Our stations hand parcels to vans for the last few kilometres, and much of the driver's day goes on waiting at doors. We want an autonomous delivery vehicle with 30 parcel lockers, which drives to a street corner where people collect for themselves.

1. Volume: 100 a year, at a middling price.
2. Load: 30 parcels of up to 230 x 100 x 340 mm, each behind its own lock, and 150 kg in all. No locker's sill is higher than 1.4 m.
3. Size: it parks in a bay 2.0 m long and 2.0 m high, passes 950 mm gates, and turns within 4.5 m from kerb to kerb.
4. Mass: 300 kg empty.
5. Driving: 15 km/h, the limit of our permit. Laden, it climbs 6 percent continuously and 15 percent on short ramps, and parks on 15 percent without power.
6. Energy: 48 V, like our other vehicles. Three hours at an average of 700 W, and an overnight charge from a 230 V socket.
7. Stopping: by a button, by remote, and on touching anything ahead or behind; stop category 1 to IEC 60204-1, within 5 m from full speed.
8. Surroundings: outdoors all year in rain, road spray and sun, and often unattended. A thin strip pushed in beside a door mustn't open it.
9. Our lidar is fixed: 112 mm across, 68 mm high, held by a central M6 screw and two 4 mm pins 89 mm apart. It needs a clear view ahead, behind and to both sides.
10. The locker section comes out sideways in one piece on our fork truck. Its tines are 120 x 40 mm, at 450 to 650 mm centres.
11. Service: one locker door can be changed alone, and the electronics are reached with the body in place.
12. The maker is a small vehicle builder with fabrication, machining and finishing in house, and suppliers for castings, forgings, mouldings, formed plastics, extrusions, electronics and standard drives.

---

## What the street asks of it

I size the running gear for 337 kg empty, my tally of the assemblies, plus 150 kg of parcels: 487 kg, or 4.78 kN. That is about 1.2 kN a wheel. For potholes I take three times the still load. For a side knock I take 1.2 kN at a tyre's contact.

A 15 percent ramp asks 709 N for the slope and about 71 N for rolling, 780 N in all. Six percent asks 358 N.

## Thirty doors in two metres

A locker needs the parcel's 230 mm plus 104 mm for play, hinge, lock and seal. Thirty doors on one side in five rows would take 6 x 334 = 2,004 mm, which is more than the whole bay. Ten rows of three put the top sill near 1.8 m, above the limit. So the cabinet has doors on both sides, three columns by five rows, back to back. The highest sill is at 676 + 4 x 127 = 1,184 mm.

A low cabinet between the axles loses too. Three columns and two 494 mm tyres come to 1,990 mm, with 10 mm left for bumpers and electronics. The cabinet therefore stands over the wheels on a deck at 588 mm. The wheelbase is 800 mm, the battery lies across the frame between the axles, and nose and tail hold the electronics.

## Frame and cabinet

The frame is welded S235 tube: two 40 x 60 x 3 rails, 60 x 60 x 3 end beams, and 40 x 40 x 2 side beams on four outriggers. Cabinet and parcels, taken as 240 kg, put 1.8 kN on each outrigger in a pothole. Over 235 mm that gives about 120 MPa, half of the steel's yield; fatigue at the welds has still to be worked out.

The cabinet is 5052 sheet, laser-cut with tabs and slots that locate it for welding. That needs no press tools at 100 a year. Two pockets 325 mm wide, with 49 mm of height, take the tines. Four M10 screws from below hold the cabinet down. It has 12 mm of room at each end and 15 mm overhead, which rubber flaps close.

## Doors that don't yield to a strip

Each door is a folded 1.5 mm sheet on its own hinge pin. A bought 12 V pulse lock catches a hardened striker at the free edge. The lock's mouth lies wholly behind the door and the striker's foot shields it from the free edge, so a strip in the gap meets plain sheet. The pawl's pivot lies 2 mm under the striker's bearing edge, so pulling on the door draws the hook shut.

A light spring swings the door out. It is weakest when the door is nearly open, so on a ramp the customer helps it. An extruded post stops the door at 100 degrees.

## Drive and parking

Two hub motors would need two controllers and two parking brakes. One 2.2 kW motor on an 18:1 transaxle with a differential does the work:

- Six percent needs 358 N x 0.247 m = 88 N m; the axle has 114 rated.
- Fifteen percent needs 193 N m; the peak is 244.
- 3,000 rpm through the gears gives 15.5 km/h, which the controller holds to 15.
- Parking needs 709 N x 0.247 m = 175 N m; the motor's spring-applied brake gives 16 x 18 = 288.

The axle hangs on a trailing yoke with one ball joint, two coil-over dampers and a Panhard rod. Motor and gears swing with it, so about 25 kg of them is unsprung, which I accept at 15 km/h. An anti-roll bar steadies the tall body. In a side knock the 25 mm half shaft sees about 350 N m at its bearing, or 230 MPa, and about 310 N m at the hub, where the spline's 21 mm root makes it 340 MPa. The transaxle's supplier must confirm both.

## Steering in a narrow street

Steering by unequal rear wheel speeds would need castors in front, which shimmy and catch on kerbs. I use wishbones, 7075 uprights and a rack. The wishbones are 182 mm long and swing 11 degrees each way, for 35 mm of travel up and down.

The wheel plane is 60 mm outside the kingpin, so turning against grip asks 0.7 x 1.2 kN x 0.06 m = 50 N m a wheel. Straight ahead, 100 mm arms make that 1 kN at the rack, and the 18 mm pinion radius 18 N m. At full lock the inner wheel's lever to the rack shrinks to 67 mm and the need grows to about 22 N m. The servo and its 30:1 reducer give 18 continuously and 54 at peak. The pinion has two 6005 bearings of its own, so the reducer's shaft carries torque only.

The rack's 47 mm each way turns the inner wheel about 32 degrees and the outer 25. The outer tyre then runs on a radius of about 2.0 m.

## Stopping

Stopping at 0.3 g takes 487 x 2.94 = 1.43 kN, or 142 N m at each front 190 mm disc and 35 at each rear one. The front calipers have 32 mm pistons and the rear ones 16, for a quarter of the force. An electric cylinder of 1.5 kN pushes a 19 mm tandem master cylinder, with one chamber for the front pair and one for the rear, so a leak doesn't pull to one side. With the pads at 80 mm and a friction of 0.4, the stop takes 0.8 kN of it. If the front chamber leaks, the rear pair gives only 0.11 g at the full 1.5 kN, and the stop takes about 8 m. That misses the 5 m and stays open: each front caliper must get a second piston on the rear chamber, whose size has to be worked out.

The stop button, the remote and a contact edge at each end open a safety relay. It takes the torque off traction and calls the discs, while the steering stays powered. After 2 s the contactor drops and the spring brakes fall on. A backup battery feeds the same stop if the main pack fails.

## Skins without costly moulds

Nose, tail, roof, skirts and wheel covers are vacuum-formed. Injection tools of this size don't pay at 100 a year. Forming asks for draft, here 1 degree on the flanks, and for generous corners, 105 mm in plan; the 6 mm sheet of nose and tail thins to about 3.4 mm. Openings are routed.

Painted ABS serves the silver shells, black ASA the roof and smoked polycarbonate the face. The shells grow more in the sun than the aluminium cage, so they hang on brackets through 4 mm beds of elastic adhesive.

The lidar stands on a mast with its seat at 1,702 mm, under a sun hat. The hat's posts stand on the diagonals and leave the four main directions free.

## Power and leads

A 48 V, 60 Ah battery feeds the power box through a two-pole master switch, and a converter makes 12 V. The drives talk by CAN, the lock boards by RS-485 through a docking plug that meets the cabinet as it slides home. Lock leads rise in closed ducts. Cables enter nose and tail through rubber glands in welded floors, which keep out spray. Brake hoses hang in bows, with length for full lock and full droop.

## Building and reaching it

Weld and coat the frame; fit the steering gear, front corners and rear axle; slide in the battery. Then come the cage with its electronics and brake cylinder, the bleeding of the brakes, the shells, the cabinet from the side, the skirts and the wheels.

The face comes off with six screws and the hatch with eight. Behind the face, the display carrier comes out on four more. Taking off a whole shell means lifting out the cabinet first, which I accept because it should be rare.

## Check against the brief

1. Volume: met by the choice of processes, which the maker and its suppliers have, except for hardening the pinion, which must be bought in; no press or injection tools are needed for the made parts. Price: not shown until parts and labour are costed.
2. Parcels: met. The opening is 260 x 112 mm and the depth 378 mm, for parcels of 230 x 100 x 340, and the top sill is at 1,184 mm against 1,400. The 150 kg is carried in the sizing above.
3. Size: met, at 1,728 mm long and 1,783 high against 2,000 each, and 824 wide over the wheel covers against 950. Turning: met, about 4.0 m from kerb to kerb against 4.5. At full lock and full bump the tyre clears the skirt by only about 7 mm, an estimate to be tested.
4. Mass: missed, about 337 kg against 300. I see no cheap way to save 37 kg, and the parts asked for under 5, 6 and 7 will add some; can the buyer accept it?
5. Speed and climbing: met by the sums above. Parking: missed for now. The torque is met, but only the rear tyres hold, and the differential lets both go if one slips. Nose down, with the centre of mass taken at 0.7 m, they need a grip of about 0.4; to be tested in the wet. Both front wheels must get spring-applied parking brakes, whose room at full lock is still to be checked. Nose down, that pair alone then needs 709 / 2,983 = 0.24; nose up, should a rear tyre slip, 709 / 1,742 = 0.41, which the wet test must cover too.
6. Energy: met, 2,880 Wh against 2,100. A 15 A charger fills 60 Ah in four to five hours, but not in frost: these cells mustn't be charged below 0 °C, so the battery must get a heater.
7. Stopping: the distance is to be tested. I expect about 3.8 m on the level, with 0.2 s of brake stroke. Stop category 1: met there, as the discs need 4.17 / 2.94 + 0.2 = 1.6 s and the power is cut after 2. Down 15 percent the same braking would take about 7 m and 3 s, so the controller must hold the vehicle to 8 km/h on such ramps. Four equal discs would ask a grip of about 0.6 of the relieved rear tyres, which a wet road may not give. Rear calipers a quarter as strong as the front ones bring that down to 286 / 1,135 = 0.25, below the front's 1,146 / 3,643 = 0.31, so that the tail doesn't lock first and swing round. Touch: missed in part, as the edges feel only what meets them between 143 and 177 mm above the road and within about 360 mm of the vehicle's middle. More edges must cover both ends to full width and height, except where they would mask lamps, scanner or face; the face must instead press on contact strips behind it. The layout, and how light a push the pane passes on, have to be worked out. A contact edge can't prevent a blow at full speed; the sensors must slow the vehicle first. Ahead, a safety-rated scanner must open the relay from beyond the stopping distance at each speed; one fit for rain and with that reach has yet to be found, and may outgrow the 41 mm slot. In reverse the chassis controller holds the vehicle to 0.3 km/h, or 0.083 m/s: after a touch on the level it rolls on 17 mm during the brake's stroke and 1 mm more, within the edge's 30 mm. Backward down 15 percent it would gather speed during that stroke, as the torque is off, and roll on about 80 mm. The controller therefore reverses down no more than 3 percent, by the navigation unit's tilt, where it rolls on 22 mm. The edge's supplier must confirm that it yields so far after it switches.
8. Weather and strip attack: to be tested.
9. Lidar: met. Each post hides about 6 degrees on a diagonal.
10. Fork truck: met, with 9 mm over the tines. The pockets reach from 105 to 430 mm off the middle, and the tines need 165 to 385.
11. Service: met for the doors, as each hinge unscrews with its door open, for the units in nose and tail and for the satellite antennas. On the mast's deck the antennas would be reached only with the cabinet out, so they stand on two shelves at the top of the nose, under the roof and within reach through the face; their reception so near display and computer is to be tested. Missed for the lock boards under the cabinet's lid, which are reached only with the cabinet out. The boards must go behind a locked cover in the fascia, with the gutter moved above it. How they come out there, and how the 30 lock leads reach them in 82 mm of height, has to be worked out.

One more limit: the narrow track tips at about 0.5 g, which is 9 km/h at full lock, or 15 km/h on a radius of about 3.5 m. The chassis controller therefore caps speed at every steering angle to half that pull, 0.25 g: 6 km/h at full lock, and 15 only on radii above 7.1 m. It slows the vehicle before it lets the steering turn further.

Not yet in the model that follows:

- Needed before release: front parking brakes, second pistons in the front calipers, battery heater, edges and the face's contact strips, scanner, lock boards, the buyer's answer on mass.

design.py (build123d, millimetres) builds the pieces and their assembly, and ends with product, the parts list, where each made piece names the folder of its shop programs. Its other words: bodies: what moves as one, the first standing still; joins: how the copies of a body hold; joints: a tree, each at 0 in the pose drawn; stops: copies that meet at the end of a range; loops: pins that close a linkage; couples: gears, screws, belts and cables; rolls: how it runs on the floor; springs: their two ends; cables: drawn only; order: each copy with the way it comes from, and how far; show: about six seconds of the product at work; along: threaded on before the wire is fixed; bends: pressed aside as the other moves; carries: the load of its use; yearly: how many are made in a year; spec: the ratings, loads, sizes and flows of such a product; drives: what moves each axis; tools: tool points with their payload; unit: two parts of one bought reducer or screw. Part 1 of 6:

FILE: design.py
"""Driverless parcel-locker vehicle with 30 cells. Nose toward -y, its left side toward +x, origin on the floor midway between the axles."""

import functools
import math

from build123d import *


SIDES, HANDS = (1, -1), ("left", "right")
CUT, KEEP = Mode.SUBTRACT, Mode.INTERSECT
ON_BASE = (Align.CENTER, Align.CENTER, Align.MIN)
FAR = 2000  # beyond every piece
BOND, BEAD, BRACKET_PAD = 0.1, 2, 4  # adhesive on a moulded face; elastic beds that take up a formed wall's scatter and its growth in the sun

# Body
HALF_W = 400
BAY_Y = 533  # nose and tail end here, either side of the cabinet
SEAM = 2
DRAFT = 1
WALL = 3.4  # formed from 6 mm sheet
SILL_Z, DECK_Z, EAVE_Z = 206, 588, 1408
CORNER_R, BOW_R = 105, 1800
NOSE_Y = 852
TAIL_Y = 790
SPOILER = [(190, 7), (206, 18), (222, 26), (238, 28), (254, 28), (270, 28), (286, 25), (302, 16), (318, 7), (334, 1.5), (350, 0)]  # height, stand-out
TAIL_TOP = [(1288, 0), (1312, -0.5), (1336, -3), (1360, -8), (1384, -17), (1408, -30), (1432, -46)]  # height, stand-out
AXLE_Y, AXLE_Z, WHEEL_X = 400, 247, 342
ARCH_R = 285
WRAP_X = 372  # openings that wrap the corners are cut from the front up to here, and from the side beyond
ROUTED_R = 4  # inside corners of routed openings

# Face, lamps and what is let into the shells
FACE_Y, FACE_Z, FACE_R, PILLAR_R, PILLAR_DROP = 728, 676, 100, 36, 30
PILLAR_U = (HALF_W - WALL - FACE_Y) / math.sqrt(2)  # the pillar's edge as seen from its corner
FACE_LAP, FACE_GAP, FRAME_WALL = 18, 1.5, 2.2
FACE_WINDOW, FACE_WINDOW_Z = (560, 670, 30), 1045
FACE_SCREWS = [(x, z) for x in (-296, 296) for z in (790, 1065, 1340)]
FOAM_T = 3  # under the face and the hatch
EYE_X, EYE_Z, EYE_D, EYE_W, EYE_T = 154, 1230, 166, 14, 16
EYE_R = (EYE_D - EYE_W) / 2
TEXT_Z = 1047
CAMERA_Z, LENS_D = 1283, 22
STEREO_Z, STEREO_BASE, STEREO_HOOD, STEREO_STALK = 850, 120, 30, (60, 65)
BAND_TOP, BAND_LOW, LAMP_LOW = 505, 485, 446
LAMP_IN_X, LAMP_LOW_X = 187, 226  # where the band widens into the lamp pocket
LAMP_LOW_Y, LAMP_OUT_Y, BAND_TIP_Y = 765, 735, 640  # where it narrows again on the flank
BAND_WALL, BAND_LAP = 2.6, 14
HEADLAMP_X, HEADLAMP_Z, HEADLAMP_D = 268, 475, 44
SIGNAL_D, SIGNAL_DEEP = 30, 22  # an indicator in each corner of the lamp band
SLOT_LOW, SLOT_TOP, SLOT_Y, LINER_T = 236, 277, 692, 3
SHADE_W, SHADE_Y = 160, 788
PLATE_W, PLATE_H, PLATE_R, PLATE_Z, PLATE_T = 330, 108, 4, 420, 1.5
SONAR_D, SONAR_Z, NOSE_SONAR_Y, BAND_SONAR_X = 24, 591, 708, 322
TAIL_SONAR_Y, TAIL_SONAR_X = 640, 230
TERMINAL_Y = 616
SCREEN, SCREEN_Z = (92, 110), 1290
KEYPAD, KEYPAD_Z, KEY_PITCH = (88, 196), 1120, 23
NOTICE, NOTICE_Z = (82, 110), 1177
TAIL_LAMP_X, TAIL_LAMP_Y, TAIL_LAMP_Z, TAIL_LAMP_H, LENS_WALL = 262, 682, 1168, 236, 2.4
TAIL_WINDOW, TAIL_WINDOW_U, TAIL_LED_T, TAIL_LED_LAP = (132, 212, 8), -281, 2, 10  # behind each lens, as seen from its corner
FITTING_X, INDICATOR_Z, REVERSING_Z = 282, 1015, 965  # on the tail, either side of the hatch
REFLECTOR, REFLECTOR_Z = (40, 90, 6), 420
STOP_AT, STOP_D = (-FITTING_X, 900), 22  # IEC 60947-5-1
SWITCH_AT, SWITCH_D = (-FITTING_X, 750), 50
INLET_AT, INLET_D = (FITTING_X, 830), 40
FITTING_PLAY, FITTING_DEEP = 0.5, 45
REAR_CAMERA_Z = 1304
HATCH_WAY, HATCH_Z, HATCH_LAP = (440, 624, 20), 944, 30
HATCH_SCREWS = [(x, z) for x in (-236, 236) for z in (-300, -100, 100, 300)]
LOUVRE, LOUVRE_UP, SLAT_PITCH = (180, 80, 4), 240, 13

# Roof
ROOF_Z, SHOULDER_R, DOME_FOOT_R, ROOF_WALL, ROOF_DRAFT = 1452, 36, 10, 3.4, 2
ROOF_GAP, SEAL_T, SEAL_LIP, SEAL_SQUEEZE = 2, 1.5, 6, 0.5
ROOF_CAMERA, ROOF_CAMERA_HOLE = (26, 14), 12
MAST_Y = -50
DOME = [(1440, -700, 620, 345, 3.2), (1490, -615, 555, 315, 3.1), (1535, -515, 495, 278, 3), (1570, -405, 420, 232, 2.9),
        (1594, -285, 275, 170, 2.5), (1608, -150, 50, 100, 2)]  # height, front, rear, half width, fullness
DOME_Z = DOME[-1][0]
MAST_PCD, MAST_BORE = 140, 40

# Skirts
SKIRT_Z, SKIRT_TOP, SKIRT_WALL = 245, DECK_Z - 0.5, 2.65
SCOOP_Z, SCOOP_TOP_Y, SCOOP_LOW_Y, SCOOP_DEEP, SCOOP_R = 455, 285, 208, 12.2, 40
SCOOP_SCREWS = [(-200, 568), (200, 568)]
INSERT_T, SKIRT_SLEEVE = 2, (7, 5.2, 4.8)

# Wheels: 135/70 R12 on a 12 x 4.00 B rim (ETRTO), four M12 x 1.5 studs on a 100 mm circle, 60 degree cone seats
TYRE_R, TYRE_W, BEAD_R, RIM_W, FLANGE_R = AXLE_Z, 135, 152, 102, 165
RIM_T, WELL_R, RIM_OFFSET, NAVE_T, NAVE_BORE = 3, 134, 30, 10, 60
STUD_PCD, STUD_KNURL, STUD_TIP, CONE_SEAT, WHEEL_NUT_H = 100, 12.5, 55, (14, 22), 17
TREAD_BLOCKS, TREAD_PITCH = 40, 21  # five staggered rows of blocks
COVER_R, COVER_WALL, COVER_BACK, COVER_FACE, COVER_TOP = 159, 2.4, 52, 63, 70
INLAY_R, TONGUE_W, TONGUE_TOP = 135, 78, 68
COVER_TURNS = (130, 215, 160, 205)  # where each cover's tongue stands
TRIM_LIP, TRIM_LIP_Z = 0.8, 50  # a lip inside the rim's barrel, behind which the cover's barbs catch
CLIP_T, CLIP_FINGER, CLIP_PRESS, CLIP_LEAD = 1.6, (14, 16), 0.2, 25  # fingers: width and length, preload, angle of the lead-in

# Standard parts
CAP_HEAD = {3: 5.5, 4: 7, 5: 8.5, 6: 10, 8: 13, 10: 16}
BUTTON_HEAD = {3: 5.7, 4: 7.6, 5: 9.5, 6: 10.5, 8: 14, 10: 17.5}
NUTS = {5: (8, 4.7), 10: (16, 8.4), 12: (18, 10.8), 20: (30, 18)}  # across flats, height
WASHERS = {5: (5.3, 10, 0.6), 8: (8.4, 16, 1.6), 20: (21, 37, 3)}
PITCH = {3: 0.5, 4: 0.7, 5: 0.8, 6: 1, 8: 1.25, 10: 1.5, 12: 1.75, 14: 1.5, 20: 1.5, 24: 1.5}  # fine from M14
CLEAR = {3: 3.2, 4: 4.5, 5: 5.5, 6: 6.6, 8: 9, 10: 11}
RIVET_NUTS = {5: (7, 12), 8: (11, 16), 10: (13, 18)}  # hole, length
CLINCH = {4: (5.4, 7.9), 5: (6.4, 8.7)}  # hole, body
CLINCH_HOLE, STANDOFF_D, STANDOFF_L = CLINCH[5][0], 4.2, 10
B6005, B6205, WHEEL_BEARING = (25, 32, 47, 12), (25, 33.6, 52, 15), (25, 38, 52, 37)  # bore, inner ring, outside, width
BALLS_6005 = (36, 6.35)  # pitch circle, ball
BORE_CLIP, SHAFT_CLIP, CLIP_PLAY = (55, 46, 2), (41, 34, 1.75), 0.15  # DIN 472 for 52 and DIN 471 for 36: outside, inside, thickness

# Frame
RAIL, BEAM, END_BEAM, YOKE_TUBE = (40, 60, 3), (40, 40, 2), (60, 60, 3), (40, 40, 4)
RAIL_X, SIDE_BEAM_X, RAIL_Y, FRAME_X, OUTRIGGER_Y = 110, 365, 530, 385, 95
RAIL_FACE_X, RAIL_LOW_Z, FRAME_Y = RAIL_X + RAIL[0] / 2, DECK_Z - RAIL[1], RAIL_Y + END_BEAM[0]
OUTRIGGER_L = SIDE_BEAM_X - BEAM[0] / 2 - RAIL_FACE_X
CABINET_BOLT_Y, CRUSH_TUBE, CRUSH_HOLE = 135, (18, 12), 18.2  # between the tyres, where a wrench reaches from below
STEEL_T, CRADLE_T, CARRIER_T = 5, 2.5, 6
WEB_X, WEB_T = 80, 3
GUARD, GUARD_AT, GUARD_SLOPE = (214, 130, 20, 1.5), (277, 565), 35  # width, length, flanges, sheet
LOOM_Z, PIPES_AT, GROMMET_D, GLAND_T = 462, (-58, 530), 30, 3
LOOM_WAY, LOOM_WAY_Z = (236, 44), LOOM_Z + 6
CRADLE_X, CRADLE_Y, CRADLE_Z, PAN_H = 380, OUTRIGGER_Y + BEAM[0] / 2, 210, 30
BATTERY, BATTERY_BOLTS, RUNNER = (480, 210, 180), (200, 70), (30, 4)
RUNNER_L, STAY_Z = 700, 300
BATTERY_Z, BATTERY_SOCKET = CRADLE_Z + CRADLE_T + RUNNER[1], (0, 135)
BUMPER_Y, REAR_BUMPER_Y, BUMPER_Z, BUMPER_SWEEP = 868, 800, 160, 23
BUMPER_BAR, BUMPER_PLUG, EDGE_DEEP, EDGE_LEAD_D = (40, 30, 2.5), (3, 10), 30, 8  # the plug: cap, spigot
CARRIER_X = 114  # in line with the rails, and beside the wishbones' spindles
FRONT_CARRIER_HOLES, REAR_CARRIER_HOLES = [(540, 225), (640, 188)], [(640, 490), (655, 230)]  # screws hold each by these while its edges are broken

# Ball joints
EYE = (11, 16, 11)  # a rod end: radius of the ball, radius and width of the eye
BALL_W, NECK_D, SHANK_L = 24, 14, 54
JOINT_BALL, JOINT_NECK, JOINT_STAND, JOINT_STUD = 27, 15, 20, (14, 18)  # a load-carrying joint: its ball stands off the face that its stud is screwed into
JOINT_D, JOINT_EYE, JOINT_EYE_R = 36, 35.92, 27  # its housing, and the eye that this is pressed into
LINK_D, LINK_END = 20, 30  # a link's tube ends this far from the ball's centre
LUG_W, LUG_H = 30, 26

# Wheel ends, measured outward from the wheel's middle plane
KINGPIN, UPRIGHT_T, UPRIGHT_H, STEER_ARM, STEER_ARM_H, STEER_NECK_H = -60, 30, 100, 100, 28, 14
UPRIGHT_IN, UPRIGHT_OUT = KINGPIN - UPRIGHT_T / 2, KINGPIN + UPRIGHT_T / 2
HUB_IN, HUB_FLANGE, HUB_OUT, HUB_D, HUB_FLANGE_D, HUB_BORE = -14, 18, 36, 80, 124, 46
STUB_D, SEAT_D, AXLE_THREAD, NUT_FACE, STUB_END, COLLAR_D = 28, 25, 20, 28, 58, 36
HUB_SEAT, BEARING_IN = WHEEL_BEARING[2] - 0.03, NUT_FACE - WHEEL_BEARING[3]  # P7, as the outer ring turns
DISC_D, DISC_T, DISC_PCD = 190, 4, 67
CALIPER_BOLTS = [(58, 25), (58, -25)]
SPLINE = (6, 21, 25, 5)  # ISO 14: splines, minor and major diameter, width

# Front suspension
PIVOT_X, KINGPIN_X = 100, WHEEL_X + KINGPIN
ARM_L, ARM_T, ARM_SWING = KINGPIN_X - PIVOT_X, 10, 11
ARM_Z = [AXLE_Z + k * (UPRIGHT_H / 2 + JOINT_STAND) for k in (-1, 1)]
CASTER_OFF = 6  # the upper ball joint stands this far behind the axle and the lower one ahead: 5 degrees of caster, 21 mm of trail
SUBFRAME_Z = ARM_Z[0] - 20
SPINDLE_D, SPINDLE_L, SLEEVE_D = 15.95, 160, 28
PIVOT_BUSH, BUSH_FLANGE, END_PLAY = (16, 20, 16, 26), 2, 0.3
SLEEVE_L = SPINDLE_L - 2 * (BUSH_FLANGE + END_PLAY)
DAMPER_FOOT, DAMPER_HEAD = (215, ARM_Z[1] + ARM_T / 2 + LUG_H), (RAIL_FACE_X + LUG_H, DECK_Z - RAIL[1] / 2)
DAMPER_L, SPRING_SEAT = math.dist(DAMPER_FOOT, DAMPER_HEAD), 42

# Steering
MODULE, PINION_TEETH, PINION_B, PINION_BORE, BACKLASH = 2, 18, 24, 14, 0.08
PINION_R, RACK_PITCH = MODULE * PINION_TEETH / 2, math.pi * MODULE
PINION_SEATS, PINION_NECK, PINION_KEY, PINION_KEY_AT = (-30, 17.8), 30, (5, 32), (4, 0, -23)  # its two bearings begin at these heights
PINION_JOURNAL = B6005[0] + 0.015  # m5
RACK_BAR, RACK_RIB, RACK_CREST = (20, 25), 15, 70  # a T: the teeth are on a rib, and the guides bear on the bar either side of it
RACK_BALL_X, RACK_END, RACK_PITCH_LINE, RACK_GAPS, RACK_TRAVEL = 140, 14, 13, 21, 47
HOUSING_X, GUIDE_D, GUIDE_L, GUIDE_END, GUIDE_PLAY = 49, 42, 22, 57, (0.05, 0.3)  # more play toward the pinion, for the pad to take up
PAD_BORE, RACK_PAD_L, PAD_SPRING, PAD_PLUG = 22.5, 20, (13, 2.2, 16), (24, 12)  # spring: outside, wire, fitted length
STOP_COLLAR_D, STOP_COLLAR_X, STOP_COLLAR_T, STOP_PIN, STOP_PIN_IN = 40, GUIDE_END + RACK_TRAVEL + 0.5, 19, (6, 40), 6
COLLAR_HOLE = (RACK_BAR[0] + 0.1, RACK_BAR[1] + 0.1)
CUFF_W, CUFF_BEAD, CUFF_GRIP, BOOT_CLAMP = 6, (1.5, 1), 0.4, (5, 0.6)  # a bead rises beside each seat; the clamp's band
CUFF_SEATS = [(48, HOUSING_X), (STOP_COLLAR_D - 2 * CUFF_BEAD[0], STOP_COLLAR_X + STOP_COLLAR_T - CUFF_BEAD[1] - CUFF_W)]  # on guide and collar: diameter, start
BOOT_D, BOOT_WALL, BOOT_FOLDS, BOOT_END = 80, 2.4, 4, CUFF_SEATS[1][1] + CUFF_W  # the wall is measured radially, and is 1 thick in the folds
TIE_Z = AXLE_Z + (STEER_ARM_H + BALL_W) / 2
RACK_Z = TIE_Z - (BALL_W + RACK_BAR[1]) / 2
TIE_L = 156
RACK_Y = math.sqrt(TIE_L**2 - (KINGPIN_X - RACK_BALL_X) ** 2) - AXLE_Y - STEER_ARM
PINION_OFF = RACK_PITCH_LINE + PINION_R
HOUSING_FRONT = -AXLE_Y - SPINDLE_L / 2 - RACK_Y
HOUSING_Y, HOUSING_Z = (HOUSING_FRONT, HOUSING_FRONT + 110), (-40, 35)
HOUSING_SEAT, BORE_LEAD = B6005[2] - 0.02, 0.8  # N7
ANVIL_WAY, END_CAP_D, END_CAP_B, END_CAP_WALL = 40, 42, 7, 1.5  # the cap shuts the anvil's way under the pinion
HOUSING_BOLTS = [(x, z) for x in (-36, 36) for z in (-26, 26)]
PLUG_FACE = -RACK_BAR[0] / 2 - RACK_PAD_L - 0.1
PILOT_D, PILOT_H, SERVO_PCD, REDUCER_L, SERVO_L = 50, 5, 70, 85, 142  # 60 mm servo flange
PILOT_FLOOR = HOUSING_Z[1] - PILOT_H - 1
HOUSING_MOUTHS = [(PILOT_D, HOUSING_Z[1]), (HOUSING_SEAT, PILOT_FLOOR), (END_CAP_D, HOUSING_Z[0])]  # each has a lead-in: diameter, height
SERVO_BRAKE = (40, 96, 102)  # its disc: diameter, from, to
STEER_TURN = math.degrees(RACK_TRAVEL / PINION_R)

# Rear axle
YOKE_X, YOKE_TOP = DAMPER_FOOT[0], DAMPER_FOOT[1] - LUG_H
YOKE_Y, YOKE_Z, TRAILING_L = 235, YOKE_TOP - BEAM[1] / 2, 200
YOKE_PIVOT_Y, YOKE_PIVOT_Z, YOKE_TONGUE_W = 150, YOKE_TOP - YOKE_TUBE[1] - ARM_T / 2, 140
TRAILING_Y = YOKE_Y + (BEAM[0] + TRAILING_L) / 2
PIVOT_BAR, PAD_BOLT_Y, REAR_DAMPER_Y = (280, 50, 20), 40, 320
MOTOR_AT, MOTOR_D, MOTOR_L, MOTOR_PCD, GEARBOX_X = (118, 45), 120, 155, 140, 45
MOTOR_BRAKE, ENCODER = (110, 45), (56, 15)  # diameter, length
SEAL_SLEEVE, SEAL_OFF, SEAL_B = (32, SEAT_D, 22), 4, 7
AXLE_BEARING = HUB_IN - SEAL_SLEEVE[2] - B6205[3]
STAGE, LAYSHAFT_OFF, FIRST_GEARS, FINAL_GEARS, SIDE_GEAR = 4.25, 68, (-36, -24), (4, 22), 18  # ratio of each stage, and where its gears lie
LAYSHAFT_AT, INPUT_OFF = tuple(Vector(MOTOR_AT).normalized() * LAYSHAFT_OFF)[:2], math.hypot(*MOTOR_AT) - LAYSHAFT_OFF
MOTOR_SOCKETS = ((20, 125), (13, 90), (13, 178))  # phases, encoder, brake: diameter, place along the motor
AXLE_BOUNCE, AXLE_ROLL, SWAY_TWIST = 7.5, 6, 14
SWAY_ARM_W, SWAY_SOCKET, PINCH_AT = 28, 8.05, -13
PANHARD_L, PANHARD_RISE = 326, 33
PANHARD_HEAD = (math.sqrt(PANHARD_L**2 - PANHARD_RISE**2) - YOKE_X, DAMPER_FOOT[1] + PANHARD_RISE)
SWAY_D, SWAY_FLATS, SWAY_Y, SWAY_Z, SWAY_X, SWAY_ARM_T, SWAY_BUSH = 11.95, 8, 145, 436, 150, 12, (12, 16, 8, 22)
SWAY_END, SWAY_WAIST, DROP_LINK_Y = SWAY_X - BALL_W / 2, 114, YOKE_Y + BEAM[0] / 2 + LUG_H
GUSSET_X = SWAY_END - SWAY_ARM_T - END_PLAY - BUSH_FLANGE

# Locker cabinet
SKIN_T, SHEET_T, POCKET_T = 2, 1.5, 3
BAY_PLAY, BAY_LIFT = 12, 15  # room for the fork truck at each end and overhead, which rubber flaps close
CABINET_X, CABINET_Y, CABINET_TOP = HALF_W - SKIN_T, BAY_Y - BAY_PLAY, EAVE_Z + ROOF_GAP - BAY_LIFT
FLOOR_Z, ROW, ROWS, COLUMN = 676, 127, 5, 334
COLUMNS = (-COLUMN, 0, COLUMN)
PARTITIONS = [(k - 1.5) * COLUMN for k in range(4)]
CELL_W = COLUMN - SHEET_T
CEILING_Z = FLOOR_Z + ROWS * ROW - SHEET_T
WINDOW_W, DOOR_W, DOOR_H = 312, 306, 124.3
POCKET_Y, POCKET_W, POCKET_TOP = 267.5, 325, 643
POCKET_ROOF_X, POCKET_ROOF_Z = 372, POCKET_TOP - POCKET_T  # the tines bear here, below the fascia's edge
GUTTER, GUTTER_L, GUTTER_Z = (12, 12, 1.5), 956, 1330
CORNER_PLATE, FASCIA_SCREWS_Z = (40, 52, 3), (626, 1358)
POST = (10, 16)
POST_X, POST_Y = CABINET_X - POST[0] / 2, PARTITIONS[-1] + (SHEET_T + POST[1]) / 2
POST_LOW, LID_Z, LID_SIDE, LID_END = DECK_Z + SEAM, CABINET_TOP - SHEET_T, 10, 125
LID_END_CORNER, LID_SIDE_CORNER = (CABINET_X - 0.5, CABINET_Y), (HALF_W + SHEET_T + 0.5, CABINET_Y - 3 * SHEET_T)  # where its flanges end
DOOR_DEEP, HINGE_AT, HINGE_D, DOOR_SWING = 17, (-145.2, -9), 5, 100
JAMB_DEEP, JAMB_WINDOW, JAMB_WINDOW_X, JAMB_LOW = 19.5, (260, 112), 3, FLOOR_Z - 12  # each sill is flush with its shelf
HINGE_L, HINGE_LEAF, HINGE_T, KNUCKLE_D = DOOR_H - 2 * SHEET_T - 0.6, (-149, -132.5), 3, 8.4
HINGE_SCREWS = [(-136.5, y) for y in (-48, -18, 18, 48)]
HINGE_POST_L, POST_NOSE, POST_PLAY = ROWS * ROW, 4, 0.2
POST_BASE, POST_RIB, JAMB_EDGE = (36, 6), (-163, -158), -155
DOOR_SPRING_L = 12
SPRING_TIPS = [(-9, -HINGE_AT[1] - SHEET_T - 0.5, 2), (-9, -HINGE_AT[1] - JAMB_DEEP + HINGE_T + 0.4, 11.5)]
STRIKER_T, STRIKER_FOOT, STRIKER_SCREW = 5, (10, 24, JAMB_DEEP - 1), (0, -10)
STRIKE_FLANGE = DOOR_W / 2 - SHEET_T
STRIKER_X = STRIKE_FLANGE - STRIKER_FOOT[0] + STRIKER_T / 2
TONGUE_DEEP, CATCH, PAWL_LIFT = 42, (-26, -33), 20
MOUTH, MOUTH_X = (9, 23), STRIKER_X + 0.8  # centred on the striker's swing, and wholly behind the door
TAB_W, TAB_PLAY, SHELF_TABS, SPINE_TABS, PARTITION_TABS = 30, 0.3, ((60, 300), (110, 355)), ((735, 1115), (860, 1240)), (90, 220, 350)
LOCK, LOCK_X, LOCK_FACE, LOCK_SCREWS = (23, 74, 58), 148, -JAMB_DEEP - SHEET_T, [(146, y) for y in (-32, 32)]
PAWL_AT, PAWL_HUB = (8, -54), 5  # the pivot lies 2 mm under the striker's bearing edge, so a pull on the door draws the hook shut
GASKET, GASKET_FOOT, GASKET_LIP, GASKET_T = (270, 118), 3, 1, JAMB_DEEP - SHEET_T  # its lip is bent over by 3 mm, with 16 N in all
DUCT, DUCT_HOLE, LEAD_X, LEAD_PITCH, LEAD_SLOT = (54, 30), 12, 152, 6, (40, 14, 5)  # lock leads rise in a closed duct behind the locks
DUCT_DEEP = LOCK[2] - LOCK_FACE + 0.5 + DUCT[0] / 2
BOARD, BOARD_X, BOARD_HOLES, CHANNEL_PITCH = (250, 90, 1.6), 120, [(x, y) for x in (-119, 0, 119) for y in (-39, 39)], 13.5
BOARD_R, PLUG_Y, PLUG_H, BUS_PLUGS_X = 3, 33, 9, (95, 72)
DOCK_Z, PAD_D, PAD_PROUD = 1362, 20, 1.5
BAY_GUIDE, BAY_GUIDE_L, BAY_GUIDE_Z, LEAD_IN = 15, 784, 1292, 30
STOP_BLOCK, STOP_OFFSET, FLAP = (25, 15, 28), 12, (25, 2)

# Body cage
HOOP, HOOP_X, HOOP_Y, HOOP_R, HOOP_TOP = (25, 40, 2.5), 335, 557.5, 100, 1410
FOOT, FOOT_T, FOOT_BOLTS_X = (100, 56), 10, (298, 372)
BULKHEAD_Y, BULKHEAD_X, BULKHEAD_Z = HOOP_Y + HOOP[1] / 2, 382, (605, 1437)
PANEL_Y = BULKHEAD_Y + SKIN_T  # the face that carries the electronics
ROOF_RAIL_X, ROOF_RAIL_TOP = 60, HOOP_TOP + HOOP[1]
BRACKET, BRACKET_L, BRACKET_HOLE, BRACKETS_Z = (40, 40, 3), 40, 25, (660, 980, 1378)
BRACKET_X = HALF_W - WALL - (PANEL_Y + BRACKET[1] / 2 - BAY_Y) * math.tan(math.radians(DRAFT)) - BRACKET_PAD
STAY_X, ROOF_BRACKET_Z = HALF_W - SKIRT_WALL - BRACKET_PAD, ROOF_Z - ROOF_WALL - BRACKET_PAD
STAY_HOLES = [(s * (STAY_X - BRACKET_HOLE), STAY_Z) for s in SIDES]
MAST_DECK, COLUMN_TUBE, MAST_FLANGE_T = (160, 220, 4), (60, 54), 10
PILLAR_D, PILLAR_L, PILLARS = 16, 230, [(x, z) for x in (-265, 265) for z in (800, 1270)]
PILLAR_THREAD, PILLAR_LUG, PILLAR_LUG_END = (6, 15), (25, 15), 10  # size and depth; the flat bar; from its hole to its free end
CARRIER_Y = PANEL_Y + PILLAR_L + SKIN_T
ROOF_LEADS_Z, DOCK_D, EARTH_AT = 1422, 30, (255, 930)
BAY_FLOOR_Z, FLOOR_GAP, SIDE_LIP = 610, 6, 13  # nose and tail are dry above their floors
FLOOR_WAY, FLOOR_WAY_AT, GLAND_LAP = (270, 76, 6), (-35, -638), 12
BAY_GUSSET, SIDE_SEAL_Z = (130, 110), (BAY_FLOOR_Z + SEAL_T, EAVE_Z - 2)
BACKUP, BACKUP_AT, BACKUP_TABS, BACKUP_PLUG = (151, 98, 95), (250, -663), [(-62, y) for y in (-30, 30)], (18, 76, 16)  # a 12 V 12 Ah block with 6.3 mm tabs
TRAY_H, TRAY_PLAY, STRAP_W, STRAP_SCREW_Y, STRAP_END = 22, 0.25, 25, 68, 77
STRAP_Y, STRAP_Z = BACKUP[1] / 2 + SHEET_T + 2, SHEET_T + BACKUP[2] + BEAD  # inside of the strap
HORN, HORN_AT = (76, 42), (62, -770)

# Mast
MAST_D, MAST_BASE_T, MAST_L, MAST_TUBE, MAST_POST, SEAT_T = 162, 6, 80, (120, 114), (12, 7), 8
SEAT_Z = DOME_Z + MAST_BASE_T + MAST_L + SEAT_T
LIDAR_D, LIDAR_H = 112, 68
LIDAR_PINS, LIDAR_LEAD = [(-44.5, 0), (44.5, 0)], (0, -28)
HAT_D, HAT_CROWN_D, HAT_RISE, HAT_T, HAT_PCD, HAT_POST_L = 260, 104, 9, 1.5, 144, 70
HAT_TURN = 45  # the posts stand on the diagonals, out of the lidar's view along the road

# Bought electronics: size, sockets on its lower and upper edge, the sheet that carries it, place and turn there
PORT, POWER_PORT, PORT_L = (13, 22), (18, 30), 8  # sockets: diameter, pitch
UNIT_INSET, EAR, EAR_T = 9, 14, 3  # what hangs on a bulkhead has ears, and its screws face the open face or hatch
UNITS = {
    "Computer": ((260, 190, 80), (8, 5), "front", (-85, 1185), 0),
    "Front fuse box": ((150, 70, 35), (5, 0), "front", (160, 1300), 0),
    "Display controller": ((170, 90, 35), (7, 1), "front", (160, 1135), 0),
    "Ethernet switch": ((150, 80, 35), (6, 0), "front", (-195, 900), 180),
    "Mobile router": ((110, 80, 35), (1, 0), "front", (65, 900), 180),
    "Navigation unit": ((110, 80, 40), (3, 0), "front", (190, 900), 180),
    "Brake cylinder case": ((210, 70, 70), (1, 0), "front", (145, 765), 0),
    "Master cylinder": ((150, 50, 56), (4, 0), "front", (-75, 765), 0),
    "Traction controller": ((200, 150, 65), (4, 2), "rear", (-115, 730), 0),
    "Power box": ((190, 110, 85), (6, 5), "rear", (-115, 965), 0),
    "Charger": ((220, 150, 75), (2, 0), "rear", (-104, 1165), 0),
    "Chassis controller": ((150, 110, 55), (5, 5), "rear", (135, 865), 0),
    "Converter": ((150, 110, 60), (2, 0), "rear", (124, 1055), 0),
    "Tail junction box": ((170, 70, 40), (4, 4), "rear", (125, 1205), 0),
    "Text display": ((512, 128, 15), (0, 0), "face", (0, TEXT_Z), 0),
    "Stereo camera": ((200, 95, 26), (0, 0), "face", (0, STEREO_Z), 0),
}
BRAKE_AXIS, BRAKE_STROKE, CASE_FACE, MASTER_FLANGE = 35, 28, -105, (107, 115)
MASTER_BOLTS = [(s * 29, BRAKE_AXIS + s * 22) for s in SIDES]
FAN, FANS_AT, FAN_SCREWS = (92, 25), {"front": (-206, 765), "rear": (125, 690)}, 41
ANTENNA_AT, ANTENNA_R = (175, 665, 1408), 40  # on shelves at the top of the nose, either side of the roof's leads
SCANNER_Y, SCANNER_SCREWS = 825, (42, 18)


def side_view(x=0):
    """Sketch plane whose axes are the vehicle's y and z."""
    return Plane.YZ.offset(x)


def end_view(y=0):
    """Sketch plane whose axes are the vehicle's x and z; it faces forward."""
    return Plane.XZ.offset(-y)


def corner_view(s):
    """The end view, turned to face the left or the right front corner."""
    return Plane(Rot(0, 0, 45 * s) * Location(end_view()))


def rounded_outline(*corners):
    """A polygon through corners (u, v) or (u, v, radius)."""
    points = [c[:2] for c in corners]
    clockwise = sum(a[0] * b[1] - b[0] * a[1] for a, b in zip(points, points[1:] + points[:1])) < 0
    with BuildSketch() as outline:
        Polygon(*(points[::-1] if clockwise else points), align=None)
        for u, v, radius in [c for c in corners if len(c) == 3]:
            fillet(outline.vertices().sort_by_distance((u, v, 0))[0], radius)
    return outline.sketch


def end_edges(reach, inset, root):
    """Plan of one end, toward -y: drafted flank, corner, bow, corner, flank."""
    lean = math.radians(DRAFT)
    bow, corner = Vector(0, BOW_R - reach), Vector(HALF_W - CORNER_R, 0)
    for _ in range(6):
        y = bow.Y - math.sqrt((BOW_R - CORNER_R) ** 2 - corner.X**2)
        corner = Vector(HALF_W + (y + BAY_Y) * math.tan(lean) - CORNER_R / math.cos(lean), y)
    flank, ahead = Vector(math.cos(lean), -math.sin(lean)), (corner - bow).normalized()
    b, c, d = (corner + way * (CORNER_R - inset) for way in (flank, (flank + ahead).normalized(), ahead))
    a = Vector(b.X - (root + b.Y) * math.tan(lean), -root)
    e, f, g, h = (Vector(-p.X, p.Y) for p in (d, c, b, a))
    arc = Edge.make_three_point_arc
    return [Edge.make_line(a, b), arc(b, c, d), arc(d, (0, inset - reach), e), arc(e, f, g), Edge.make_line(g, h)]


def end_plan(reach, inset=0, root=BAY_Y - 20):
    edges = end_edges(reach, inset, root)
    return Face(Wire([*edges, Edge.make_line(edges[-1] @ 1, edges[0] @ 0)]))


def swell(reach, rows, inset, root=BAY_Y - 20):
    """Sections of an end whose bow stands out by rows of (height, stand-out)."""
    sections = []
    for k, (z, out) in enumerate(rows):
        below, above = rows[max(k - 1, 0)], rows[min(k + 1, len(rows) - 1)]
        slope = (above[1] - below[1]) / (above[0] - below[0]) if out else 0
        sections.append(Pos(0, 0, z) * end_plan(reach + out - inset * (math.hypot(1, slope) - 1), inset, root))
    return sections


def upright_span(reach):
    """The heights between which an end's wall is upright."""
    return SPOILER[-1][0], TAIL_TOP[0][0] if reach == TAIL_Y else EAVE_Z


@functools.cache
def end_body(reach, inset=0, run_out=0):
    """Outer body of the nose or the tail, both drawn toward -y; a mould runs out beyond sill and eave."""
    waist, top = upright_span(reach)
    with BuildPart() as body:
        loft(swell(reach, SPOILER, inset))
        extrude(Pos(0, 0, waist) * end_plan(reach, inset), top - waist, dir=(0, 0, 1))
        if reach == TAIL_Y:
            loft(swell(reach, TAIL_TOP, inset))
        if run_out:
            extrude(body.faces().filter_by(Plane.XY), run_out)
    return body.part


def end_strip(reach, inset, wall, low, top):
    """An upright band of wall that follows an end's plan."""
    with BuildPart() as strip:
        extrude(Pos(0, 0, low) * end_plan(reach, inset, BAY_Y), top - low, dir=(0, 0, 1))
        extrude(Pos(0, 0, low) * end_plan(reach, inset + wall), top - low, dir=(0, 0, 1), mode=CUT)
    return strip.part


def on_bow(reach, x, z):
    """A place on the bow of an end, with z pointing outward."""
    return Pos(0, BOW_R - reach, z) * Rot(0, 0, math.degrees(math.asin(x / BOW_R))) * Pos(0, -BOW_R, 0) * Rot(90, 0, 0)


def on_corner(reach, s, z):
    """The middle of an end's left or right corner, with z pointing outward."""
    arc = end_edges(reach, 0, BAY_Y)[2 - s]
    out = arc @ 0.5 - arc.arc_center
    return Location(Plane(arc @ 0.5 + (0, 0, z), Vector(0, 0, 1).cross(out), out))


def beside_hatch(z):
    return [on_bow(TAIL_Y, s * FITTING_X, z) for s in SIDES]


def tail_fittings():
    """Holes square to the tail: places and diameter."""
    necks = [([on_bow(TAIL_Y, *place)], d + FITTING_PLAY) for place, d in ((STOP_AT, STOP_D), (SWITCH_AT, SWITCH_D), (INLET_AT, INLET_D))]
    return [(hatch_fixings(), RIVET_NUTS[5][0]), (beside_hatch(INDICATOR_Z) + beside_hatch(REVERSING_Z), SIGNAL_D), *necks]


def band_corners():
    return [on_corner(NOSE_Y, s, HEADLAMP_Z) * Pos(0, 0, -WALL - BEAD) for s in SIDES]


def face_fixings():
    return [on_bow(NOSE_Y, x, z) for x, z in FACE_SCREWS]


def hatch_fixings():
    return [on_bow(TAIL_Y, x, HATCH_Z + z) for x, z in HATCH_SCREWS]


def holes_at(places, d):
    """Holes square to a thin wall."""
    return [place * rod(d, -12, 12) for place in places]


def grown(opening, lap, at=(0, 0)):
    width, height, radius = opening
    return panel(width + 2 * lap, height + 2 * lap, radius + lap, at)


def flank_x(y):
    return HALF_W - (abs(y) - BAY_Y) * math.tan(math.radians(DRAFT))


def lap_outline(s, grow):
    """The face as seen from the left or right front corner."""
    back, low = s * (PILLAR_U + grow), FACE_Z - grow
    return rounded_outline((-s * FAR, low), (back, low, FACE_R + grow), (back, FAR), (-s * FAR, FAR))


def face_outline(s, grow=0):
    """The same, with the pillar's rounded top."""
    with BuildSketch() as outline:
        add(lap_outline(s, grow))
        with Locations((s * (PILLAR_U + grow + PILLAR_R / 2), EAVE_Z)):
            Rectangle(PILLAR_R, 2 * PILLAR_DROP)
        with Locations((s * (PILLAR_U + PILLAR_R), EAVE_Z - PILLAR_DROP)):
            Circle(PILLAR_R - grow, mode=CUT)
    return outline.sketch


def between_pillars(outline, grow):
    """What lies inside an outline as seen from both front corners."""
    with BuildPart() as zone:
        for s, mode in zip(SIDES, (Mode.ADD, KEEP)):
            extrude(corner_view(s) * outline(s, grow), FAR / 2, mode=mode)
    return zone.part


def nose_front_openings():
    half = [(LAMP_IN_X, BAND_LOW, 20), (LAMP_LOW_X, LAMP_LOW, 30), (WRAP_X, LAMP_LOW, ROUTED_R), (WRAP_X, BAND_TOP, ROUTED_R)]
    return rounded_outline(*half, *[(-x, z, r) for x, z, r in reversed(half)])


def lamp_flank_opening():
    return rounded_outline((-FAR, LAMP_LOW), (-LAMP_LOW_Y, LAMP_LOW, 25), (-LAMP_OUT_Y, BAND_LOW + 2, 25), (-BAND_TIP_Y, BAND_TOP - 9, ROUTED_R),
                           (-BAND_TIP_Y, BAND_TOP, ROUTED_R), (-FAR, BAND_TOP))


def scanner_slot():
    return rounded_outline((-FAR, SLOT_LOW), (-SLOT_Y, SLOT_LOW, 12), (-SLOT_Y, SLOT_TOP, 12), (-FAR, SLOT_TOP))


def flank_openings(sonar_y):
    with BuildSketch() as openings:
        with Locations((-AXLE_Y, AXLE_Z)):
            Circle(ARCH_R)
        with Locations((-sonar_y, SONAR_Z)):
            Circle(SONAR_D / 2)
    return openings.sketch


def terminal_openings():
    with BuildSketch() as openings:
        for size, z in ((SCREEN, SCREEN_Z), (KEYPAD, KEYPAD_Z)):
            with Locations((-TERMINAL_Y, z)):
                RectangleRounded(size[0] - 12, size[1] - 12, ROUTED_R)
    return openings.sketch


def tail_openings():
    with BuildSketch() as openings:
        for places, d in (([(0, REAR_CAMERA_Z)], LENS_D), ([(s * TAIL_SONAR_X, HEADLAMP_Z) for s in SIDES], SONAR_D)):
            with Locations(*places):
                Circle(d / 2)
        with Locations((0, HATCH_Z)):
            RectangleRounded(*HATCH_WAY)
    return openings.sketch


def lamp_window(s):
    """As seen from the left or the right corner."""
    return panel(*TAIL_WINDOW, (s * TAIL_WINDOW_U, TAIL_LAMP_Z))


def end_shell(reach, sonar_y):
    """Nose or tail with its wheel arches, flank sensors and the customer's terminal."""
    with BuildPart() as shell:
        for rows in [SPOILER, TAIL_TOP][: 1 + (reach == TAIL_Y)]:
            loft([outer - inner for outer, inner in zip(swell(reach, rows, 0, BAY_Y), swell(reach, rows, WALL))])
        add(end_strip(reach, 0, WALL, *upright_span(reach)))
        add(block((-FAR, FAR), (-FAR, FAR), (SILL_Z, EAVE_Z)), mode=KEEP)
        extrude(side_view() * flank_openings(sonar_y), FAR, both=True, mode=CUT)
        extrude(side_view() * terminal_openings(), -FAR, mode=CUT)
    return shell.part


def make_nose():
    with BuildPart() as nose:
        add(end_shell(NOSE_Y, NOSE_SONAR_Y))
        add(between_pillars(face_outline, FACE_GAP), mode=CUT)
        extrude(side_view() * scanner_slot(), FAR, both=True, mode=CUT)
        extrude(end_view() * nose_front_openings(), FAR, mode=CUT)
        for s in SIDES:
            extrude(side_view(s * (WRAP_X - 10)) * lamp_flank_opening(), s * FAR, mode=CUT)
    return nose.part


def make_tail():
    with BuildPart() as tail:
        add(end_shell(TAIL_Y, TAIL_SONAR_Y))
        extrude(end_view() * tail_openings(), FAR, mode=CUT)
        for s in SIDES:
            extrude(corner_view(s) * lamp_window(s), FAR, mode=CUT)
        for places, d in tail_fittings():
            add(holes_at(places, d), mode=CUT)
    return tail.part


def make_hatch():
    """Lays bare the fuses, every unit on the rear bulkhead, and their plugs."""
    rise = BEAD + SHEET_T
    apex = (on_bow(TAIL_Y, 0, HATCH_Z) * Pos(0, 0, rise)).inverse()
    with BuildPart() as hatch:
        add(rolled(HATCH_WAY[0] + 2 * HATCH_LAP, HATCH_WAY[1] + 2 * HATCH_LAP, SHEET_T, BOW_R + rise, HATCH_WAY[2] + HATCH_LAP))
        extrude(panel(*LOUVRE, (0, LOUVRE_UP)), 20, both=True, mode=CUT)
        add(holes_at([apex * place for place in hatch_fixings()], CLEAR[6]), mode=CUT)
    return hatch.part


def bow_seal(reach, inset, opening, z, fixings):
    """A foam frame round an opening in the bow, which its cover squeezes to the height of the nuts' flanges."""
    with BuildPart() as seal:
        add(end_strip(reach, inset, FOAM_T, DECK_Z, EAVE_Z))
        extrude(end_view() * (grown(opening, 27, (0, z)) - grown(opening, 4, (0, z))), FAR, mode=KEEP)
        add(holes_at(fixings, 12), mode=CUT)
    return seal.part


def make_hatch_seal():
    return bow_seal(TAIL_Y, -FOAM_T, HATCH_WAY, HATCH_Z, hatch_fixings())


def make_face_seal():
    return bow_seal(NOSE_Y, WALL + BEAD - FOAM_T, FACE_WINDOW, FACE_WINDOW_Z, face_fixings())


def make_louvre():
    """Its slats shed rain outward and down."""
    # The filter mat behind them is left out
    width, height, _ = LOUVRE
    radius = BOW_R + BEAD + SHEET_T + BOND
    with BuildPart() as louvre:
        extrude(grown(LOUVRE, 10), 5, both=True)
        add(rod(2 * radius, -height, height, Plane.XZ, (0, BOND - radius)), mode=CUT)
        extrude(grown(LOUVRE, -0.4), -14)
        extrude(grown(LOUVRE, -2.5), 20, both=True, mode=CUT)
        with GridLocations(0, SLAT_PITCH, 1, 5), Locations(Pos(0, 0, -4) * Rot(-45, 0, 0)):
            Box(width - 3, 22, 1.5)
    return louvre.part


def make_face():
    """One unbroken smoked pane: lamps and cameras look through it, and it comes off for service."""
    with BuildPart() as face:
        add(end_strip(NOSE_Y, 0, WALL, FACE_Z - 10, EAVE_Z))
        add(between_pillars(face_outline, 0), mode=KEEP)
        add(holes_at(face_fixings(), CLEAR[6]), mode=CUT)
    return face.part


def make_face_frame():
    with BuildPart() as frame:
        add(end_strip(NOSE_Y, WALL + BEAD, FRAME_WALL, FACE_Z - 2 * FACE_LAP, EAVE_Z))
        add(between_pillars(lap_outline, FACE_LAP), mode=KEEP)
        extrude(end_view() * panel(*FACE_WINDOW, (0, FACE_WINDOW_Z)), FAR, mode=CUT)
        add(holes_at(face_fixings(), RIVET_NUTS[5][0]), mode=CUT)
    return frame.part


def make_frame_bead():
    with BuildPart() as bead:
        add(end_strip(NOSE_Y, WALL, BEAD, FACE_Z - 2 * FACE_LAP, EAVE_Z - PILLAR_DROP))
        add(between_pillars(lap_outline, FACE_LAP - 2), mode=KEEP)
        add(between_pillars(lap_outline, FACE_GAP + 2), mode=CUT)
    return bead.part


def make_band_bead():
    with BuildPart() as bead:
        add(end_strip(NOSE_Y, WALL, BEAD, 2 - BAND_LAP / 2, BAND_LAP / 2 - 2))
        split(bisect_by=end_view(BAND_LAP - BAND_TIP_Y))
    return bead.part


def band_openings():
    with BuildSketch() as openings:
        for x, d in ((HEADLAMP_X, HEADLAMP_D), (BAND_SONAR_X, SONAR_D)):
            with Locations(*[(s * x, HEADLAMP_Z) for s in SIDES]):
                Circle(d / 2)
    return openings.sketch


def make_lamp_band():
    with BuildPart() as band:
        add(end_strip(NOSE_Y, WALL + BEAD, BAND_WALL, LAMP_LOW - BAND_LAP, BAND_TOP + BAND_LAP))
        split(bisect_by=end_view(BAND_LAP - BAND_TIP_Y))
        extrude(end_view() * band_openings(), FAR, mode=CUT)
        add(holes_at(band_corners(), SIGNAL_D), mode=CUT)
    return band.part


def make_tail_lens():
    with BuildPart() as lens:
        add(end_strip(TAIL_Y, -LENS_WALL - BOND, LENS_WALL, -TAIL_LAMP_H / 2, TAIL_LAMP_H / 2))
        split(bisect_by=end_view(-TAIL_LAMP_Y))
        split(bisect_by=side_view(TAIL_LAMP_X))
    return lens.part


def dome_sections(inset):
    """Superellipses through the dome's rows; with an inset, those of its underside."""
    sections = []
    for k, row in enumerate(DOME):
        below, above = DOME[max(k - 1, 0)], DOME[min(k + 1, len(DOME) - 1)]
        pull = [inset * math.tan(math.atan2(above[0] - below[0], abs(above[i] - below[i])) / 2) for i in (1, 2, 3)]
        front, rear, half, power = row[1] + pull[0], row[2] - pull[1], row[3] - pull[2], row[4]
        points = []
        for step in range(24):
            c, s = math.cos(step * math.pi / 12), math.sin(step * math.pi / 12)
            size = (abs(c) ** power + abs(s) ** power) ** (-1 / power)
            points.append(Vector(-half * size * s, (front + rear) / 2 + (rear - front) / 2 * size * c, row[0] - inset))
        sections.append(Face(Wire([Edge.make_spline(points, periodic=True, parameters=list(range(25)))])))
    return sections


def roof_plan(inset):
    nose = end_edges(NOSE_Y, inset, BAY_Y)
    tail = [edge.rotate(Axis.Z, 180) for edge in end_edges(TAIL_Y + dict(TAIL_TOP)[EAVE_Z], inset, BAY_Y)]
    plan = Face(Wire([*nose, Edge.make_line(nose[-1] @ 1, tail[0] @ 0), *tail, Edge.make_line(tail[-1] @ 1, nose[0] @ 0)]))
    return plan if plan.normal_at().Z > 0 else -plan


@functools.cache
def roof_body(inset=0, low=EAVE_Z + ROOF_GAP):
    with BuildPart() as body:
        extrude(Pos(0, 0, low) * roof_plan(inset), ROOF_Z - inset - low)
        draft(body.faces().filter_by(Plane.XY, reverse=True), Plane.XY.offset(EAVE_Z), ROOF_DRAFT)
        fillet(body.edges().group_by(Axis.Z)[-1], SHOULDER_R - inset)
        loft(dome_sections(inset))
        fillet(body.faces().filter_by(Plane.XY).sort_by(Axis.Z)[1].inner_wires()[0].edges(), DOME_FOOT_R + inset)
    return body.part


def mast_holes():
    with BuildSketch() as holes:
        Circle(MAST_BORE / 2)
        with PolarLocations(MAST_PCD / 2, 4):
            Circle(CLEAR[8] / 2)
    return holes.sketch


def roof_camera_places():
    """Halfway round the shoulder, on each side and ahead; z points outward."""
    lean = math.radians(ROOF_DRAFT)
    z = ROOF_Z - SHOULDER_R
    inset = (z - EAVE_Z) * math.tan(lean) + SHOULDER_R / math.cos(lean)
    centres = [*[((s * (HALF_W - inset), MAST_Y, z), (s, 0, 1)) for s in SIDES], ((0, inset - NOSE_Y, z), (0, -1, 1))]
    return [Location(Plane(centre, z_dir=way).offset(SHOULDER_R)) for centre, way in centres]


def make_roof():
    with BuildPart() as roof:
        add(roof_body())
        add(roof_body(ROOF_WALL), mode=CUT)
        extrude(Pos(0, MAST_Y, DOME_Z) * mast_holes(), 10, both=True, mode=CUT)
        add(holes_at(roof_camera_places(), ROOF_CAMERA_HOLE), mode=CUT)
    return roof.part


def eave_seal(reach, flare=0):
    """A strip on the roof's edge: it fills the gap over a shell, and its lip laps down over the outside."""
    top = EAVE_Z + ROOF_GAP
    with BuildPart() as seal:
        loft([Pos(0, 0, z) * (end_plan(out, -SEAL_T, BAY_Y) - end_plan(out)) for z, out in ((EAVE_Z - SEAL_LIP, reach + flare), (EAVE_Z, reach))])
        add(end_strip(reach, -SEAL_T, ROOF_WALL + 2 * SEAL_T, EAVE_Z, top))
        add(end_strip(reach, 0.5, ROOF_WALL, EAVE_Z - SEAL_SQUEEZE, EAVE_Z))
        add(end_strip(reach, ROOF_WALL, SEAL_T, top, top + SEAL_LIP))
    return seal.part


def make_nose_seal():
    return eave_seal(NOSE_Y)

def make_tail_seal():
    return eave_seal(TAIL_Y + dict(TAIL_TOP)[EAVE_Z], 0.6 * SEAL_LIP)


def make_eave_flap():
    """The same strip over the cabinet, with a longer lip that folds when the cabinet is lifted; z runs along the vehicle."""
    low, inner = 3 + ROOF_GAP - BAY_LIFT, -ROOF_WALL - SEAL_T
    with BuildPart() as flap:
        extrude(rounded_outline((0, low), (SEAL_T, low), (SEAL_T, ROOF_GAP), (-ROOF_WALL, ROOF_GAP), (-ROOF_WALL, ROOF_GAP + SEAL_LIP),
                                (inner, ROOF_GAP + SEAL_LIP), (inner, 0), (0, 0)), BAY_Y - 0.5, both=True)
    return flap.part


def make_end_flap():
    return plate(panel(FLAP[0], EAVE_Z - DECK_Z - 2 * SEAM), FLAP[1])


def scoop_outline(inset=0, top=DECK_Z + 60):
    """The skirt's recess; it runs out at the top."""
    slope = (SCOOP_TOP_Y - SCOOP_LOW_Y) / (DECK_Z - SCOOP_Z)
    half = [(SCOOP_LOW_Y + slope * (z - SCOOP_Z) - inset * math.hypot(1, slope), z) for z in (SCOOP_Z + inset, top)]
    (low_y, low), (top_y, _) = half
    return rounded_outline((-low_y, low, SCOOP_R - inset), (low_y, low, SCOOP_R - inset), (top_y, top), (-top_y, top))


def skirt_body(inset=0, margin=0):
    """What lies behind the skirt's face, which is at z = 0; x runs along the vehicle and y is the height."""
    shift = inset * math.tan(math.radians(22.5))
    with BuildPart() as body:
        with BuildSketch(Plane.XY.offset(-inset)), Locations((0, (SKIRT_Z + SKIRT_TOP) / 2)):
            Rectangle(2 * (BAY_Y - SEAM + margin), SKIRT_TOP - SKIRT_Z + 2 * margin)
        extrude(amount=inset - 30)
        loft([Pos(0, 0, -inset - deep) * scoop_outline(deep - shift) for deep in (-1, SCOOP_DEEP)], mode=CUT)
    return body.part


def skirt_openings():
    with BuildSketch() as openings:
        with Locations(*[(s * AXLE_Y, AXLE_Z) for s in SIDES]):
            Circle(ARCH_R)
        with Locations(*SCOOP_SCREWS):
            Circle(4)
    return openings.sketch


def make_skirt():
    with BuildPart() as skirt:
        add(skirt_body())
        add(skirt_body(SKIRT_WALL), mode=CUT)
        extrude(skirt_openings(), 40, both=True, mode=CUT)
    return skirt.part


def make_tyre():
    half, bead = TYRE_W / 2, RIM_W / 2
    with BuildPart() as tyre:
        with BuildSketch(Plane.XZ):
            side = [(BEAD_R, bead), (FLANGE_R + 1, bead), (FLANGE_R + 3, half - 6, 4), (202, half + 1, 90), (TYRE_R, half - 7, 22)]
            add(rounded_outline(*side, *[(r, -z, *rest) for r, z, *rest in reversed(side)]))
            air = [(BEAD_R, bead - 12), (202, half - 6, 40), (TYRE_R - 13, half - 14, 14)]
            add(rounded_outline(*air, *[(r, -z, *rest) for r, z, *rest in reversed(air)]), mode=CUT)
            with Locations((TYRE_R, 0)), GridLocations(0, TREAD_PITCH, 1, 4):
                Rectangle(12, 5, mode=CUT)
        revolve(axis=Axis.Z)
        for s in SIDES:
            with BuildSketch(Plane.XY.offset(s * 1.5 * TREAD_PITCH)), PolarLocations(TYRE_R, TREAD_BLOCKS, s * 90 / TREAD_BLOCKS):
                Rectangle(10, 5)
            extrude(amount=s * half, mode=CUT)
        for rib in (-1, 0, 1):
            with BuildSketch(Plane.XY.offset(rib * TREAD_PITCH)), PolarLocations(TYRE_R, TREAD_BLOCKS, rib * 180 / TREAD_BLOCKS):
                Rectangle(10, 4)
            extrude(amount=TREAD_PITCH / 2, both=True, mode=CUT)
    return tyre.part


def make_rim():
    bead, lip, barrel, mouth = RIM_W / 2, RIM_W / 2 + 9, BEAD_R - RIM_T, COVER_BACK + 1
    with BuildPart() as rim:
        with BuildSketch(Plane.XZ):
            outside = [(WELL_R, 20), (BEAD_R, 30), (BEAD_R, bead), (FLANGE_R, bead), (FLANGE_R, lip, 2), (COVER_R + 1, lip)]
            inside = [(COVER_R + 1, mouth), (barrel, mouth), (barrel - TRIM_LIP, mouth - TRIM_LIP), (barrel - TRIM_LIP, TRIM_LIP_Z),
                      (barrel, TRIM_LIP_Z - TRIM_LIP), (barrel, 32), (WELL_R - RIM_T, 22)]
            add(rounded_outline(*outside, *inside, *[(r, -z, *rest) for r, z, *rest in reversed(outside + inside)]))
            face = RIM_OFFSET + NAVE_T
            Polygon((NAVE_BORE / 2, RIM_OFFSET), (70, RIM_OFFSET), (95, 44), (BEAD_R - 1, 38), (BEAD_R - 1, 42), (95, 48), (69, face), (NAVE_BORE / 2, face), align=None)
        revolve(axis=Axis.Z)
        with Locations((0, 0, face)), PolarLocations(STUD_PCD / 2, 4):
            CounterSinkHole(CONE_SEAT[0] / 2, CONE_SEAT[1] / 2, counter_sink_angle=60)
        with PolarLocations(118, 8, 22.5):
            Hole(16)
    return rim.part


def make_wheel_stud():
    """Pressed into the hub's flange from behind."""
    # Its knurl is drawn at the size of the hole
    knurl, head = STUD_KNURL / 2, HUB_FLANGE - 4
    return turned([(0, head), (9, head, 1), (9, HUB_FLANGE), (knurl, HUB_FLANGE), (knurl, RIM_OFFSET - 1), (6, RIM_OFFSET), (6, STUD_TIP - 1), (5, STUD_TIP), (0, STUD_TIP)])


def cone_foot():
    """Where a wheel nut's cone begins, below the mouth of its seat."""
    return (CONE_SEAT[0] + 1 - CONE_SEAT[1]) / 2 / math.tan(math.radians(30))
